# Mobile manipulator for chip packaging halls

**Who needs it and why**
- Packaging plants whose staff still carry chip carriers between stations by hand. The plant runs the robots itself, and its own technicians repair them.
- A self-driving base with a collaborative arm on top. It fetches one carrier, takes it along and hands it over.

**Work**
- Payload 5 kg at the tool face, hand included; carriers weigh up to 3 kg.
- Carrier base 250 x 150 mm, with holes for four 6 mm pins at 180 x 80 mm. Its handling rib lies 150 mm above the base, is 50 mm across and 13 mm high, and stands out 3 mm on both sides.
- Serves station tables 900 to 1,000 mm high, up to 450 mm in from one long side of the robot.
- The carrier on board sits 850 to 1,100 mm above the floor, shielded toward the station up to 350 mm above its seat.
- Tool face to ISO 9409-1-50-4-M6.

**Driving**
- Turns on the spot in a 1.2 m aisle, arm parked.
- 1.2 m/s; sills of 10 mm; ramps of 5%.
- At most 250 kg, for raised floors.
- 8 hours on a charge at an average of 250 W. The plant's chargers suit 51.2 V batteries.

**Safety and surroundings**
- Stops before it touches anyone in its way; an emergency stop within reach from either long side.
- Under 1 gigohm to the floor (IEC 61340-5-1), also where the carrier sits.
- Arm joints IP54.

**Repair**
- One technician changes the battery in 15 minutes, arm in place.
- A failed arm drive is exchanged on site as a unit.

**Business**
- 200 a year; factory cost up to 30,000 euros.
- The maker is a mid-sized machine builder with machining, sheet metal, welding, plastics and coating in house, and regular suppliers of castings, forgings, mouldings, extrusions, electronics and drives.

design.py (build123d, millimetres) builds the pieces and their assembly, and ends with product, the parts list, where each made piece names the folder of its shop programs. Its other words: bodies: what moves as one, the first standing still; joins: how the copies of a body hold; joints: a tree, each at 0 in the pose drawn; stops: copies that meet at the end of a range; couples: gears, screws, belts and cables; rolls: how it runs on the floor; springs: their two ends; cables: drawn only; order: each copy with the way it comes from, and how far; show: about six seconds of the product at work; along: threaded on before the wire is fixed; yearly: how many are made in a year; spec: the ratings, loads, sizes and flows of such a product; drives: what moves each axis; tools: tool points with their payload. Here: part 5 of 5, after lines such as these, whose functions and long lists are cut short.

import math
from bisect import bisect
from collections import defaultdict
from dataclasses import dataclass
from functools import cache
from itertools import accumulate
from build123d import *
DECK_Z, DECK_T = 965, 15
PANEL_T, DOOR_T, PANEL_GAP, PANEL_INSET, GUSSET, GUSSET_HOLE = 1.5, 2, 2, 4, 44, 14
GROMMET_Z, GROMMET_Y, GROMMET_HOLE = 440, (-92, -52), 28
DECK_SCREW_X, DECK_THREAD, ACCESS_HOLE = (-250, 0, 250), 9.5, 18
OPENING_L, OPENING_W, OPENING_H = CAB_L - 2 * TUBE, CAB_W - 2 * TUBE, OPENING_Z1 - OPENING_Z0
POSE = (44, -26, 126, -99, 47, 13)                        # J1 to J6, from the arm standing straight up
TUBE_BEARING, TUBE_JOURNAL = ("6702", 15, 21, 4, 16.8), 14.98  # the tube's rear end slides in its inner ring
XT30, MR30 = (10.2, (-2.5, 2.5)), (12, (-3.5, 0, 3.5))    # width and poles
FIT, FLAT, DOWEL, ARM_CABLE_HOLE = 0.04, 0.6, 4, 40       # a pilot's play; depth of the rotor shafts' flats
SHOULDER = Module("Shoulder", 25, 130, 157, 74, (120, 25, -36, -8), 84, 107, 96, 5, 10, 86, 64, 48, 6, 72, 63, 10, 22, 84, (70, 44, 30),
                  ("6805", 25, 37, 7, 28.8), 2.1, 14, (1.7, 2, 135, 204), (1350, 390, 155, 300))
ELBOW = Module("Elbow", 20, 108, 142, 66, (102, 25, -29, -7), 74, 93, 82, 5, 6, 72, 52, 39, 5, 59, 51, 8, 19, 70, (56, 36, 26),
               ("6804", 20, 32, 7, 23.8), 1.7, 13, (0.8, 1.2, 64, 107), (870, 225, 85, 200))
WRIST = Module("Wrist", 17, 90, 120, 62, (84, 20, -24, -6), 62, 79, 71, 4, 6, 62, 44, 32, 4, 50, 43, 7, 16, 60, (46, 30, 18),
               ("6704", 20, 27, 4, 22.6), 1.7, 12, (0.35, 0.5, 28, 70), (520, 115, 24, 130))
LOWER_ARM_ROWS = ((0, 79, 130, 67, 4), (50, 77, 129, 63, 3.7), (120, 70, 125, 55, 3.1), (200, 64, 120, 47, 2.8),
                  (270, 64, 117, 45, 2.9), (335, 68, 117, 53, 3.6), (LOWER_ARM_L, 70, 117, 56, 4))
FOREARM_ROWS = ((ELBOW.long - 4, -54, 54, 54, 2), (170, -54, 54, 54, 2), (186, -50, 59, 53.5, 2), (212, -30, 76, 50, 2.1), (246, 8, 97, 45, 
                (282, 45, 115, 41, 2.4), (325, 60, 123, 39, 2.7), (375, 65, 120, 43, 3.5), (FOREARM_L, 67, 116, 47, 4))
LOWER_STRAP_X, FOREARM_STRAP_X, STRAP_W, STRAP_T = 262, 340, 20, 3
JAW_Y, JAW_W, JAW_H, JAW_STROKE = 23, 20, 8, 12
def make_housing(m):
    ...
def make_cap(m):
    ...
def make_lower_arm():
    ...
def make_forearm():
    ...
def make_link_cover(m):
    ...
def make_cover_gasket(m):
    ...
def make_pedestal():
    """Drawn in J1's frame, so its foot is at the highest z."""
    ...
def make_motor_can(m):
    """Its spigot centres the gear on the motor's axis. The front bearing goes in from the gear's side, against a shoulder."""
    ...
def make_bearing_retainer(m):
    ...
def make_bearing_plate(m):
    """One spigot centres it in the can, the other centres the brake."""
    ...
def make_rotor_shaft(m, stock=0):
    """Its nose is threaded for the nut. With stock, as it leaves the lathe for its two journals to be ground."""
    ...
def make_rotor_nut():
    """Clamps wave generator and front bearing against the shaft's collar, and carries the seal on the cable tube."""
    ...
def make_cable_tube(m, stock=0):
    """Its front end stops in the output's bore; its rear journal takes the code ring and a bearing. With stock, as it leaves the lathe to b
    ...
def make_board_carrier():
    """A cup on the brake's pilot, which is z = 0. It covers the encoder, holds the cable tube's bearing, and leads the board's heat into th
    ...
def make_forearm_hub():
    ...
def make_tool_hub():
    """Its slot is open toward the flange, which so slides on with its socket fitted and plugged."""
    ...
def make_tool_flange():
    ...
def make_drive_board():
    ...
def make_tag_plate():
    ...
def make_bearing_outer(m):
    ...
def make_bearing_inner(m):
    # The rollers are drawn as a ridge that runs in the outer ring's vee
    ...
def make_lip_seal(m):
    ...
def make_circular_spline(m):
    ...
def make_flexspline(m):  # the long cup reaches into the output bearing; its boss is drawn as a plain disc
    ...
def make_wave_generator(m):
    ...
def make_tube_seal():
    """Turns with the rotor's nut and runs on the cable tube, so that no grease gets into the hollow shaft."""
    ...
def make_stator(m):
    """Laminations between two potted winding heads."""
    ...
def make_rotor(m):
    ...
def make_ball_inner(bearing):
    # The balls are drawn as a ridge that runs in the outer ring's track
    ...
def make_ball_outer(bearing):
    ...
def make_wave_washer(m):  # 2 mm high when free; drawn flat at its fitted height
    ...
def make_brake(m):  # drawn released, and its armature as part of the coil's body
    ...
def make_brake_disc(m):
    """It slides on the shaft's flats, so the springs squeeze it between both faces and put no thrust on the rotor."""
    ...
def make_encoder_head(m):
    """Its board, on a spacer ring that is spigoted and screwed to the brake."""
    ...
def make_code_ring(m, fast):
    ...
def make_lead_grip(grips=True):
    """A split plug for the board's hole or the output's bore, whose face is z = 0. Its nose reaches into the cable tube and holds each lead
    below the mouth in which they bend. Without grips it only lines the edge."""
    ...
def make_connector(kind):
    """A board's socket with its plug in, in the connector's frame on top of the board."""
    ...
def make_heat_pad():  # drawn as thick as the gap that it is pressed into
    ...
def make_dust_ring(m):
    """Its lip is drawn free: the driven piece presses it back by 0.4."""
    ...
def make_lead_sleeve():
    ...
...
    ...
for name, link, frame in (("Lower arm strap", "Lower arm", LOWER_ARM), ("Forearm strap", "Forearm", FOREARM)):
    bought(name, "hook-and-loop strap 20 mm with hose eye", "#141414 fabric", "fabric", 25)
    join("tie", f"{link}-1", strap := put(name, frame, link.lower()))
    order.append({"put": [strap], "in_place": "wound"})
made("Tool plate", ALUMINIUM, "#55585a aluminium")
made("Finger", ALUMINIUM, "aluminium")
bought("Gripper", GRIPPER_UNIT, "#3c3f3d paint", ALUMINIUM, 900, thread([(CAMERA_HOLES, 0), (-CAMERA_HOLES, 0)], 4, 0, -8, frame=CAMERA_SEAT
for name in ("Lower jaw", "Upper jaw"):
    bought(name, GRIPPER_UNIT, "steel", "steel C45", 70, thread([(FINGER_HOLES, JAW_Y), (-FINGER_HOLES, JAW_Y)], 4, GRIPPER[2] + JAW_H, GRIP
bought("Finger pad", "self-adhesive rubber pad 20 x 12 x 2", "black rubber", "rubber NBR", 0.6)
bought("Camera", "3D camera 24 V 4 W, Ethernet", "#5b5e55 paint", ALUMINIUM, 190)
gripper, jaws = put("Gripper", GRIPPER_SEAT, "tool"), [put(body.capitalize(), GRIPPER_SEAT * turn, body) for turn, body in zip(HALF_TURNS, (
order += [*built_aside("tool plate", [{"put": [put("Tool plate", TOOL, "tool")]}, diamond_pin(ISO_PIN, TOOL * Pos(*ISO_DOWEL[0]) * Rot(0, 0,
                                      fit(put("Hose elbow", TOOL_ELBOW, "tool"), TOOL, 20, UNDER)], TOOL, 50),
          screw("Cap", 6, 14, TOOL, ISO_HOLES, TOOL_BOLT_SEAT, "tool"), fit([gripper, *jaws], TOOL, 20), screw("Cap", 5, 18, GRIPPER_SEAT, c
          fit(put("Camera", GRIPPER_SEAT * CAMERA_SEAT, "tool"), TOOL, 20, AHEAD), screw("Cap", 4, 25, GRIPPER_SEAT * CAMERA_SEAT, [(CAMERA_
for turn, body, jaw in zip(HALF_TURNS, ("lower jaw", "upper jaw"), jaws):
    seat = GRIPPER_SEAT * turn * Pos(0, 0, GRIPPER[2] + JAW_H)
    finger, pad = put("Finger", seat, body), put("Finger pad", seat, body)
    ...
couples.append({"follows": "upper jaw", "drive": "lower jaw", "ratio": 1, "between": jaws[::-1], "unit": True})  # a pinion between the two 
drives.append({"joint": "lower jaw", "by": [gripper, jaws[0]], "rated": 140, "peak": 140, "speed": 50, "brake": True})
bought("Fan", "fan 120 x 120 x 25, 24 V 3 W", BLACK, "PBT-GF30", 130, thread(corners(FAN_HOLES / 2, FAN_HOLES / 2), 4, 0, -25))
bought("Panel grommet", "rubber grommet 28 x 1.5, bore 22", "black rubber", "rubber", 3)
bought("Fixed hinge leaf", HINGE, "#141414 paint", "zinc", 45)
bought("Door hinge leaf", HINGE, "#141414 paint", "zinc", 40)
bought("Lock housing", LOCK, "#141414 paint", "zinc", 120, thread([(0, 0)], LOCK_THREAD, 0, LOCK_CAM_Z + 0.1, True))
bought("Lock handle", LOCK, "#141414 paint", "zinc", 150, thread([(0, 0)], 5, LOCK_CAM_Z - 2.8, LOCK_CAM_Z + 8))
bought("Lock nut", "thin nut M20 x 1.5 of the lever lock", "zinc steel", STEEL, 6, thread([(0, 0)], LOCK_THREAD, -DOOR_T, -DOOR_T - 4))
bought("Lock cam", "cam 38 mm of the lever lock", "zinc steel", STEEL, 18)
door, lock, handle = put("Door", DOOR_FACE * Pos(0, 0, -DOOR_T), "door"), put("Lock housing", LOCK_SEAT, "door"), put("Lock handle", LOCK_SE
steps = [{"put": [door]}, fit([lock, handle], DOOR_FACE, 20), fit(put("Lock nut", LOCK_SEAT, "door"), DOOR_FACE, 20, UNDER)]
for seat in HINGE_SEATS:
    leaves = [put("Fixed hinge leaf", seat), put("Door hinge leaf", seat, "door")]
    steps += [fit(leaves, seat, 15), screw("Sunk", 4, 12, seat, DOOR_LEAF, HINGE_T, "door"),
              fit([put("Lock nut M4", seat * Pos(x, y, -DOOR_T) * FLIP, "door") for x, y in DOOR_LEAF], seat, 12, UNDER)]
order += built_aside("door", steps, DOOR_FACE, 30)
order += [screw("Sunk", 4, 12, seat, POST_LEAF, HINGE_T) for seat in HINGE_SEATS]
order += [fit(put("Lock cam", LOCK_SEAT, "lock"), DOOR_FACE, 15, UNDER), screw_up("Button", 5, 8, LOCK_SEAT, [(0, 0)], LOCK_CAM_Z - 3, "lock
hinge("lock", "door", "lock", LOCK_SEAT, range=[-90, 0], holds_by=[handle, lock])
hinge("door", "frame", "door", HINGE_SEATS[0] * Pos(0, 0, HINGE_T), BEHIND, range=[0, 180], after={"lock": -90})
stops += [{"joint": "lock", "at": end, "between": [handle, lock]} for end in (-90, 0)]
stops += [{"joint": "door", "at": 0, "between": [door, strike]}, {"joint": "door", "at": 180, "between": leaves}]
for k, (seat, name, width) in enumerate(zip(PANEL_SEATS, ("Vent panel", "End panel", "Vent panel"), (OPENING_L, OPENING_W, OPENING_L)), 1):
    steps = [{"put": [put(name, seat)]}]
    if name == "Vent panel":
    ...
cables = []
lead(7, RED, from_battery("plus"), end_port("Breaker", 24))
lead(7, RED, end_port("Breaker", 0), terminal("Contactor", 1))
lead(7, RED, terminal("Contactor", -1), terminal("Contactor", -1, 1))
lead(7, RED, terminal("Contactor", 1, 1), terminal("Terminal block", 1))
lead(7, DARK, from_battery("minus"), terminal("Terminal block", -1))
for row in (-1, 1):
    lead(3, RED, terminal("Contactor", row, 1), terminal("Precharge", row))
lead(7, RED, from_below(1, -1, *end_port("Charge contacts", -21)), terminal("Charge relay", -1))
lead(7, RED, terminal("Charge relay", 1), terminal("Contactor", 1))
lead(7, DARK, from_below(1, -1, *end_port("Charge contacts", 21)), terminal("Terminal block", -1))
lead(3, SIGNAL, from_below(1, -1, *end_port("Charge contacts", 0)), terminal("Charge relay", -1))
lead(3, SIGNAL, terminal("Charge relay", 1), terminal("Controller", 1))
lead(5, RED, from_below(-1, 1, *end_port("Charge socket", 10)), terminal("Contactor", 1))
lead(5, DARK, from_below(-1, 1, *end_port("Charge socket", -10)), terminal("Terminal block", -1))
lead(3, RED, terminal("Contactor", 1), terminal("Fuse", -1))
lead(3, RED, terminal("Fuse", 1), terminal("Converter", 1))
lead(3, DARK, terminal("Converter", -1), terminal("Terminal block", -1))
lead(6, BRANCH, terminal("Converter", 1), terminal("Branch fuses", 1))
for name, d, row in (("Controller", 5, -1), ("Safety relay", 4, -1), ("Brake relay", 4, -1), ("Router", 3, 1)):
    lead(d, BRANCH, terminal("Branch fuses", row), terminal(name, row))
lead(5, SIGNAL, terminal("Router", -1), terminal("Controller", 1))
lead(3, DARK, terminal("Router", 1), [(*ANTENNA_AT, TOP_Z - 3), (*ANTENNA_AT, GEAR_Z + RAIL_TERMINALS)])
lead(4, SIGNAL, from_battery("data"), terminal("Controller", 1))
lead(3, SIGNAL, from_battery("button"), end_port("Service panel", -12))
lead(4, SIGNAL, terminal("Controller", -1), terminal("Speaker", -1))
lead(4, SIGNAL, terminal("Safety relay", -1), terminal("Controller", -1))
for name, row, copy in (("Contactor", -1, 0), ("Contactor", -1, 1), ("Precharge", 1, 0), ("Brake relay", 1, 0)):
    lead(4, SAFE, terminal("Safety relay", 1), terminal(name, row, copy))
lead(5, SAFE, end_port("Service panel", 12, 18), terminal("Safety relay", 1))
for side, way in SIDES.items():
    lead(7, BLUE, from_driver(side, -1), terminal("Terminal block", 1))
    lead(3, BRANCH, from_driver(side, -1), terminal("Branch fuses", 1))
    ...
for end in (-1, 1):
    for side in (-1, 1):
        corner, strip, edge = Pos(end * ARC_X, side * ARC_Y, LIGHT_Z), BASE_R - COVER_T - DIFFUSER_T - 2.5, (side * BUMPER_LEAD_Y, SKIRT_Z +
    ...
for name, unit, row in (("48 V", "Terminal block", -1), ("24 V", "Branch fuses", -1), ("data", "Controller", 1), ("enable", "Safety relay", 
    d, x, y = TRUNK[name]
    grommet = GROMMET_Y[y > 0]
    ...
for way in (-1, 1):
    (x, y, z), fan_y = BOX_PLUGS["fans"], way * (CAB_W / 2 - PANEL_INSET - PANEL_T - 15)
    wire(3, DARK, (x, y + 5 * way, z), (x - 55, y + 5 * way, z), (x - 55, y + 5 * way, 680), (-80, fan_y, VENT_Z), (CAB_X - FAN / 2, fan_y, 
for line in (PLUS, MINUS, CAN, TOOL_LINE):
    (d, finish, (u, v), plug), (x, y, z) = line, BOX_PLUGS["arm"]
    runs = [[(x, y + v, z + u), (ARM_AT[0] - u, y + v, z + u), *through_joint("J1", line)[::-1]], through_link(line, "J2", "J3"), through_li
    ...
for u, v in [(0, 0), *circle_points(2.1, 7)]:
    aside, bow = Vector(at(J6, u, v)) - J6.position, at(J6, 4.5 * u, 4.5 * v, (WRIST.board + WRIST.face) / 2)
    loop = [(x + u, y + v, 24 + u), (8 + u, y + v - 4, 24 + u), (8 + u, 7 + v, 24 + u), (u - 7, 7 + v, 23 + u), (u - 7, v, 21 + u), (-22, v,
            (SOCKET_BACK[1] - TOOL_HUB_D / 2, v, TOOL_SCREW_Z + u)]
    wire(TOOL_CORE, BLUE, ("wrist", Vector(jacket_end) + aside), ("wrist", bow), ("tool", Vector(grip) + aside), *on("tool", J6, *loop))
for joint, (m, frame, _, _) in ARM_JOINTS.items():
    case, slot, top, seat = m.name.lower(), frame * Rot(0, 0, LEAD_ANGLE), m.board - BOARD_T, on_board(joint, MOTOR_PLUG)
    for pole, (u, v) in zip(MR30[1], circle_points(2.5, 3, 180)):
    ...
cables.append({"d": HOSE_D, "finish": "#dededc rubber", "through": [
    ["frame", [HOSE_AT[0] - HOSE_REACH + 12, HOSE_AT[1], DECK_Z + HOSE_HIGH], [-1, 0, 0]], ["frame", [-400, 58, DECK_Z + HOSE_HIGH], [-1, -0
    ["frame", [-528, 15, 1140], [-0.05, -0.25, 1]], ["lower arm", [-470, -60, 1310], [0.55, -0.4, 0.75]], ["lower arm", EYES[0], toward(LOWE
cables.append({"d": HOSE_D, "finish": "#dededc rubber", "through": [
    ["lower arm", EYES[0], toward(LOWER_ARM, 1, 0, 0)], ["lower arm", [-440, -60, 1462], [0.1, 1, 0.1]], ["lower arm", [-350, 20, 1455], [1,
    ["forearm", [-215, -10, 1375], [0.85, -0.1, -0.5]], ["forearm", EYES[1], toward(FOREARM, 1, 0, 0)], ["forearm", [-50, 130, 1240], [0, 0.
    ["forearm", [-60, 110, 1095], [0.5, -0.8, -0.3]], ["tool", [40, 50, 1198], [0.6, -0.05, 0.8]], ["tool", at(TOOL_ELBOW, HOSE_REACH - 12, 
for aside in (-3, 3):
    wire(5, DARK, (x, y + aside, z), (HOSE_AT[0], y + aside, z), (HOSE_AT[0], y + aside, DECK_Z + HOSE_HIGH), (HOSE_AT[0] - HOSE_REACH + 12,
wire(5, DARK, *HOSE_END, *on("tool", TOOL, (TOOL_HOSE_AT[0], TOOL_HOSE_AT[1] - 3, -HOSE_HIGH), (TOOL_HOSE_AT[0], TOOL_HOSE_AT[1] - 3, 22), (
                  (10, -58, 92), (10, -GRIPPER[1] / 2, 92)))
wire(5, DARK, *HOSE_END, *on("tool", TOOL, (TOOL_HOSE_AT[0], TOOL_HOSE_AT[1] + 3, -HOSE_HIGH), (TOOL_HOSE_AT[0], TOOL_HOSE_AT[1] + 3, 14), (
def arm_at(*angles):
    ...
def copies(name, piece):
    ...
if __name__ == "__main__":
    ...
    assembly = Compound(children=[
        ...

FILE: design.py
        *copies("Cable entry", make_cable_entry()),  # Cable entry
        *copies("Hinge post", make_hinge_post()),  # Hinge post
        *copies("Post", make_post()),  # Post
        *copies("Long sill", make_sill(OPENING_L)),  # Long sill
        *copies("Short sill", make_sill(OPENING_W)),  # Short sill
        *copies("Long top rail", make_top_rail(OPENING_L, DECK_SCREW_X)),  # Long top rail
        *copies("Short top rail", make_top_rail(OPENING_W, [0])),  # Short top rail
        *copies("Cross rail", make_cross_rail()),  # Cross rail
        *copies("Gusset", make_gusset()),  # Gusset
        *copies("Lug", make_lug()),  # Lug
        *copies("Strike", make_strike()),  # Strike
        *copies("Rivet nut", make_rivet_nut()),  # Rivet nut
        *copies("Foot", make_foot()),  # Foot
        *copies("Shelf", make_shelf()),  # Shelf
        *copies("Control box", make_control_box()),  # Control box
        *copies("Deck", make_deck()),  # Deck
        *copies("Load table", make_load_table()),  # Load table
        *copies("Arm grommet", make_grommet(ARM_CABLE_HOLE, DECK_T, 30)),  # Arm grommet
        *copies("Hose elbow", make_hose_elbow()),  # Hose elbow
        *copies("Guard", make_guard()),  # Guard
        *copies("Damper", make_damper()),  # Damper
        *copies("Table lead", make_table_lead()),  # Table lead
        *copies("Tag plate", make_tag_plate()),  # Tag plate
        *copies("Shoulder housing", make_housing(SHOULDER)),  # Shoulder housing
        *copies("Motor can 25", make_motor_can(SHOULDER)),  # Motor can 25
        *copies("Stator 25", make_stator(SHOULDER)),  # Stator 25
        *copies("Rotor shaft 25", make_rotor_shaft(SHOULDER)),  # Rotor shaft 25
        *copies("Rotor 25", make_rotor(SHOULDER)),  # Rotor 25
        *copies("Wave generator 25", make_wave_generator(SHOULDER)),  # Wave generator 25
        *copies("Cable tube 25", make_cable_tube(SHOULDER)),  # Cable tube 25
        *copies("Ball bearing inner 25", make_ball_inner(SHOULDER.bearing)),  # Ball bearing inner 25
        *copies("Ball bearing outer 25", make_ball_outer(SHOULDER.bearing)),  # Ball bearing outer 25
        *copies("Output bearing inner 25", make_bearing_inner(SHOULDER)),  # Output bearing inner 25
        *copies("Flexspline 25", make_flexspline(SHOULDER)),  # Flexspline 25
        *copies("Brake disc 25", make_brake_disc(SHOULDER)),  # Brake disc 25
        *copies("Motor code ring 25", make_code_ring(SHOULDER, fast=True)),  # Motor code ring 25
        *copies("Output code ring 25", make_code_ring(SHOULDER, fast=False)),  # Output code ring 25
        *copies("Dust ring 25", make_dust_ring(SHOULDER)),  # Dust ring 25
        *copies("Bearing plate 25", make_bearing_plate(SHOULDER)),  # Bearing plate 25
        *copies("Lead sleeve", make_lead_sleeve()),  # Lead sleeve
        *copies("Wave washer 25", make_wave_washer(SHOULDER)),  # Wave washer 25
        *copies("Brake 25", make_brake(SHOULDER)),  # Brake 25
        *copies("Circular spline 25", make_circular_spline(SHOULDER)),  # Circular spline 25
        *copies("Output bearing outer 25", make_bearing_outer(SHOULDER)),  # Output bearing outer 25
        *copies("Lip seal 25", make_lip_seal(SHOULDER)),  # Lip seal 25
        *copies("Bearing retainer 25", make_bearing_retainer(SHOULDER)),  # Bearing retainer 25
        *copies("Encoder head 25", make_encoder_head(SHOULDER)),  # Encoder head 25
        *copies("Rotor nut", make_rotor_nut()),  # Rotor nut
        *copies("Tube seal", make_tube_seal()),  # Tube seal
        *copies("Lead grip", make_lead_grip()),  # Lead grip
        *copies("Lead bush", make_lead_grip(grips=False)),  # Lead bush
        *copies("Board carrier", make_board_carrier()),  # Board carrier
        *copies("Tube bearing inner", make_ball_inner(TUBE_BEARING)),  # Tube bearing inner
        *copies("Tube bearing outer", make_ball_outer(TUBE_BEARING)),  # Tube bearing outer
        *copies("Heat pad", make_heat_pad()),  # Heat pad
        *copies("Drive board", make_drive_board()),  # Drive board
        *copies("Motor connector", make_connector(MR30)),  # Motor connector
        *copies("Bus connector", make_connector(XT30)),  # Bus connector
        *copies("Shoulder cap", make_cap(SHOULDER)),  # Shoulder cap
        *copies("Cap seal 25", make_cap_seal(SHOULDER)),  # Cap seal 25
        *copies("Pedestal", make_pedestal()),  # Pedestal
        *copies("Lower arm", make_lower_arm()),  # Lower arm
        *copies("Cover gasket 25", make_cover_gasket(SHOULDER)),  # Cover gasket 25
        *copies("Shoulder link cover", make_link_cover(SHOULDER)),  # Shoulder link cover
        *copies("Elbow housing", make_housing(ELBOW)),  # Elbow housing
        *copies("Motor can 20", make_motor_can(ELBOW)),  # Motor can 20
        *copies("Stator 20", make_stator(ELBOW)),  # Stator 20
        *copies("Rotor shaft 20", make_rotor_shaft(ELBOW)),  # Rotor shaft 20
        *copies("Rotor 20", make_rotor(ELBOW)),  # Rotor 20
        *copies("Wave generator 20", make_wave_generator(ELBOW)),  # Wave generator 20
        *copies("Cable tube 20", make_cable_tube(ELBOW)),  # Cable tube 20
        *copies("Ball bearing inner 20", make_ball_inner(ELBOW.bearing)),  # Ball bearing inner 20
        *copies("Ball bearing outer 20", make_ball_outer(ELBOW.bearing)),  # Ball bearing outer 20
        *copies("Output bearing inner 20", make_bearing_inner(ELBOW)),  # Output bearing inner 20
        *copies("Flexspline 20", make_flexspline(ELBOW)),  # Flexspline 20
        *copies("Brake disc 20", make_brake_disc(ELBOW)),  # Brake disc 20
        *copies("Motor code ring 20", make_code_ring(ELBOW, fast=True)),  # Motor code ring 20
        *copies("Output code ring 20", make_code_ring(ELBOW, fast=False)),  # Output code ring 20
        *copies("Dust ring 20", make_dust_ring(ELBOW)),  # Dust ring 20
        *copies("Bearing plate 20", make_bearing_plate(ELBOW)),  # Bearing plate 20
        *copies("Wave washer 20", make_wave_washer(ELBOW)),  # Wave washer 20
        *copies("Brake 20", make_brake(ELBOW)),  # Brake 20
        *copies("Circular spline 20", make_circular_spline(ELBOW)),  # Circular spline 20
        *copies("Output bearing outer 20", make_bearing_outer(ELBOW)),  # Output bearing outer 20
        *copies("Lip seal 20", make_lip_seal(ELBOW)),  # Lip seal 20
        *copies("Bearing retainer 20", make_bearing_retainer(ELBOW)),  # Bearing retainer 20
        *copies("Encoder head 20", make_encoder_head(ELBOW)),  # Encoder head 20
        *copies("Elbow cap", make_cap(ELBOW)),  # Elbow cap
        *copies("Cap seal 20", make_cap_seal(ELBOW)),  # Cap seal 20
        *copies("Cover gasket 20", make_cover_gasket(ELBOW)),  # Cover gasket 20
        *copies("Elbow link cover", make_link_cover(ELBOW)),  # Elbow link cover
        *copies("Forearm hub", make_forearm_hub()),  # Forearm hub
        *copies("Forearm", make_forearm()),  # Forearm
        *copies("Wrist housing", make_housing(WRIST)),  # Wrist housing
        *copies("Motor can 17", make_motor_can(WRIST)),  # Motor can 17
        *copies("Stator 17", make_stator(WRIST)),  # Stator 17
        *copies("Rotor shaft 17", make_rotor_shaft(WRIST)),  # Rotor shaft 17
        *copies("Rotor 17", make_rotor(WRIST)),  # Rotor 17
        *copies("Wave generator 17", make_wave_generator(WRIST)),  # Wave generator 17
        *copies("Cable tube 17", make_cable_tube(WRIST)),  # Cable tube 17
        *copies("Ball bearing inner 17", make_ball_inner(WRIST.bearing)),  # Ball bearing inner 17
        *copies("Ball bearing outer 17", make_ball_outer(WRIST.bearing)),  # Ball bearing outer 17
        *copies("Output bearing inner 17", make_bearing_inner(WRIST)),  # Output bearing inner 17
        *copies("Flexspline 17", make_flexspline(WRIST)),  # Flexspline 17
        *copies("Brake disc 17", make_brake_disc(WRIST)),  # Brake disc 17
        *copies("Motor code ring 17", make_code_ring(WRIST, fast=True)),  # Motor code ring 17
        *copies("Output code ring 17", make_code_ring(WRIST, fast=False)),  # Output code ring 17
        *copies("Dust ring 17", make_dust_ring(WRIST)),  # Dust ring 17
        *copies("Bearing plate 17", make_bearing_plate(WRIST)),  # Bearing plate 17
        *copies("Wave washer 17", make_wave_washer(WRIST)),  # Wave washer 17
        *copies("Brake 17", make_brake(WRIST)),  # Brake 17
        *copies("Circular spline 17", make_circular_spline(WRIST)),  # Circular spline 17
        *copies("Output bearing outer 17", make_bearing_outer(WRIST)),  # Output bearing outer 17
        *copies("Lip seal 17", make_lip_seal(WRIST)),  # Lip seal 17
        *copies("Bearing retainer 17", make_bearing_retainer(WRIST)),  # Bearing retainer 17
        *copies("Encoder head 17", make_encoder_head(WRIST)),  # Encoder head 17
        *copies("Wrist cap", make_cap(WRIST)),  # Wrist cap
        *copies("Cap seal 17", make_cap_seal(WRIST)),  # Cap seal 17
        *copies("Cover gasket 17", make_cover_gasket(WRIST)),  # Cover gasket 17
        *copies("Wrist link cover", make_link_cover(WRIST)),  # Wrist link cover
        *copies("Tool hub", make_tool_hub()),  # Tool hub
        *copies("Tool flange", make_tool_flange()),  # Tool flange
        *copies("Tool socket", make_tool_socket()),  # Tool socket
        *copies("Lower arm strap", make_strap(LOWER_ARM_ROWS, LOWER_STRAP_X, True)),  # Lower arm strap
        *copies("Forearm strap", make_strap(FOREARM_ROWS, FOREARM_STRAP_X, False)),  # Forearm strap
        *copies("Gripper", make_gripper()),  # Gripper
        *copies("Lower jaw", make_jaw()),  # Lower jaw
        *copies("Upper jaw", make_jaw()),  # Upper jaw
        *copies("Tool plate", make_tool_plate()),  # Tool plate
        *copies("Camera", make_camera()),  # Camera
        *copies("Finger", make_finger()),  # Finger
        *copies("Finger pad", make_finger_pad()),  # Finger pad
        *copies("Door", make_door()),  # Door
        *copies("Lock housing", make_lock_housing()),  # Lock housing
        *copies("Lock handle", make_lock_handle()),  # Lock handle
        *copies("Lock nut", make_lock_nut()),  # Lock nut
        *copies("Fixed hinge leaf", make_hinge_leaf(True)),  # Fixed hinge leaf
        *copies("Door hinge leaf", make_hinge_leaf(False)),  # Door hinge leaf

        *copies("Lock cam", make_lock_cam()),  # Lock cam
        *copies("Vent panel", make_vent_panel()),  # Vent panel
        *copies("Fan", make_fan()),  # Fan
        *copies("End panel", make_end_panel()),  # End panel
        *copies("Panel grommet", make_grommet(GROMMET_HOLE, PANEL_T, 22)),  # Panel grommet
        *copies("Button screw M4x6", make_button_screw(4, 6)),  # Button screw M4x6
        *copies("Button screw M4x10", make_button_screw(4, 10)),  # Button screw M4x10
        *copies("Button screw M5x6", make_button_screw(5, 6)),  # Button screw M5x6
        *copies("Button screw M5x8", make_button_screw(5, 8)),  # Button screw M5x8
        *copies("Button screw M6x16", make_button_screw(6, 16)),  # Button screw M6x16
        *copies("Cap screw M2x8", make_cap_screw(2, 8)),  # Cap screw M2x8
        *copies("Cap screw M3x8", make_cap_screw(3, 8)),  # Cap screw M3x8
        *copies("Cap screw M3x20", make_cap_screw(3, 20)),  # Cap screw M3x20
        *copies("Cap screw M3x25", make_cap_screw(3, 25)),  # Cap screw M3x25
        *copies("Cap screw M4x14", make_cap_screw(4, 14)),  # Cap screw M4x14
        *copies("Cap screw M4x16", make_cap_screw(4, 16)),  # Cap screw M4x16
        *copies("Cap screw M4x25", make_cap_screw(4, 25)),  # Cap screw M4x25
        *copies("Cap screw M4x35", make_cap_screw(4, 35)),  # Cap screw M4x35
        *copies("Cap screw M5x10", make_cap_screw(5, 10)),  # Cap screw M5x10
        *copies("Cap screw M5x14", make_cap_screw(5, 14)),  # Cap screw M5x14
        *copies("Cap screw M5x16", make_cap_screw(5, 16)),  # Cap screw M5x16
        *copies("Cap screw M5x18", make_cap_screw(5, 18)),  # Cap screw M5x18
        *copies("Cap screw M5x20", make_cap_screw(5, 20)),  # Cap screw M5x20
        *copies("Cap screw M5x30", make_cap_screw(5, 30)),  # Cap screw M5x30
        *copies("Cap screw M5x40", make_cap_screw(5, 40)),  # Cap screw M5x40
        *copies("Cap screw M5x45", make_cap_screw(5, 45)),  # Cap screw M5x45
        *copies("Cap screw M6x10", make_cap_screw(6, 10)),  # Cap screw M6x10
        *copies("Cap screw M6x12", make_cap_screw(6, 12)),  # Cap screw M6x12
        *copies("Cap screw M6x14", make_cap_screw(6, 14)),  # Cap screw M6x14
        *copies("Cap screw M6x16", make_cap_screw(6, 16)),  # Cap screw M6x16
        *copies("Cap screw M6x30", make_cap_screw(6, 30)),  # Cap screw M6x30
        *copies("Cap screw M8x25", make_cap_screw(8, 25)),  # Cap screw M8x25
        *copies("Cap screw M8x70", make_cap_screw(8, 70)),  # Cap screw M8x70
        *copies("Cap screw M10x35", make_cap_screw(10, 35)),  # Cap screw M10x35
        *copies("Cap screw M10x60", make_cap_screw(10, 60)),  # Cap screw M10x60
        *copies("Diamond pin 4", make_diamond_pin(4)),  # Diamond pin 4
        *copies("Diamond pin 5", make_diamond_pin(5)),  # Diamond pin 5
        *copies("Diamond pin 6", make_diamond_pin(6)),  # Diamond pin 6
        *copies("Dowel 6x16", make_dowel(6, 16)),  # Dowel 6x16
        *copies("Lock nut M4", make_stop_nut(4)),  # Lock nut M4
        *copies("Lock nut M10", make_stop_nut(10)),  # Lock nut M10
        *copies("Set screw M2x4", make_set_screw(2, 4)),  # Set screw M2x4
        *copies("Set screw M5x10", make_set_screw(5, 10)),  # Set screw M5x10
        *copies("Sunk screw M3x8", make_sunk_screw(3, 8)),  # Sunk screw M3x8
        *copies("Sunk screw M3x10", make_sunk_screw(3, 10)),  # Sunk screw M3x10
        *copies("Sunk screw M4x12", make_sunk_screw(4, 12)),  # Sunk screw M4x12
        *copies("Sunk screw M5x16", make_sunk_screw(5, 16)),  # Sunk screw M5x16
        *copies("Sunk screw M5x20", make_sunk_screw(5, 20)),  # Sunk screw M5x20
        *copies("Sunk screw M6x12", make_sunk_screw(6, 12)),  # Sunk screw M6x12
        *copies("Sunk screw M6x20", make_sunk_screw(6, 20)),  # Sunk screw M6x20
        *copies("Washer M8", make_washer_m8()),  # Washer M8
    ])

product = {
    "name": "Mobile manipulator",
    "yearly": 200,
    "pieces": pieces,
    "bodies": bodies,
    "joins": joins,
    "joints": joints,
    "stops": stops,
    "couples": couples,
    "springs": springs,
    "drives": drives,
    "tools": [{"on": "Tool flange-1", "at": at(TOOL), "payload_kg": 5}],  # the arm's rating at its flange: the hand counts in it, and leaves 3.3 kg for the work
    "rolls": {"along": [1, 0, 0], "wheels": wheels},
    "cables": cables,
    "order": order,
    "show": [{"move": {"roll": 500}, "seconds": 1.3},
             {"move": arm_at(115, 40, 76, 0, 64, 90), "seconds": 1.4},
             {"move": {"lower jaw": JAW_STROKE}, "seconds": 0.4},
             {"move": arm_at(70, 10, 80, 0, 90, 45), "seconds": 0.8},
             {"move": arm_at(12, 18, 97, 0, 65, 12), "seconds": 0.9},
             {"move": {"lower jaw": 0}, "seconds": 0.4},
             {"move": arm_at(*POSE), "seconds": 1.2}],
    "spec": {"grams": 210000, "volts": 51.2, "watts": 250, "run_hours": 8,
             "mates": [["Tool flange-1", "PCD 50"]]},
}
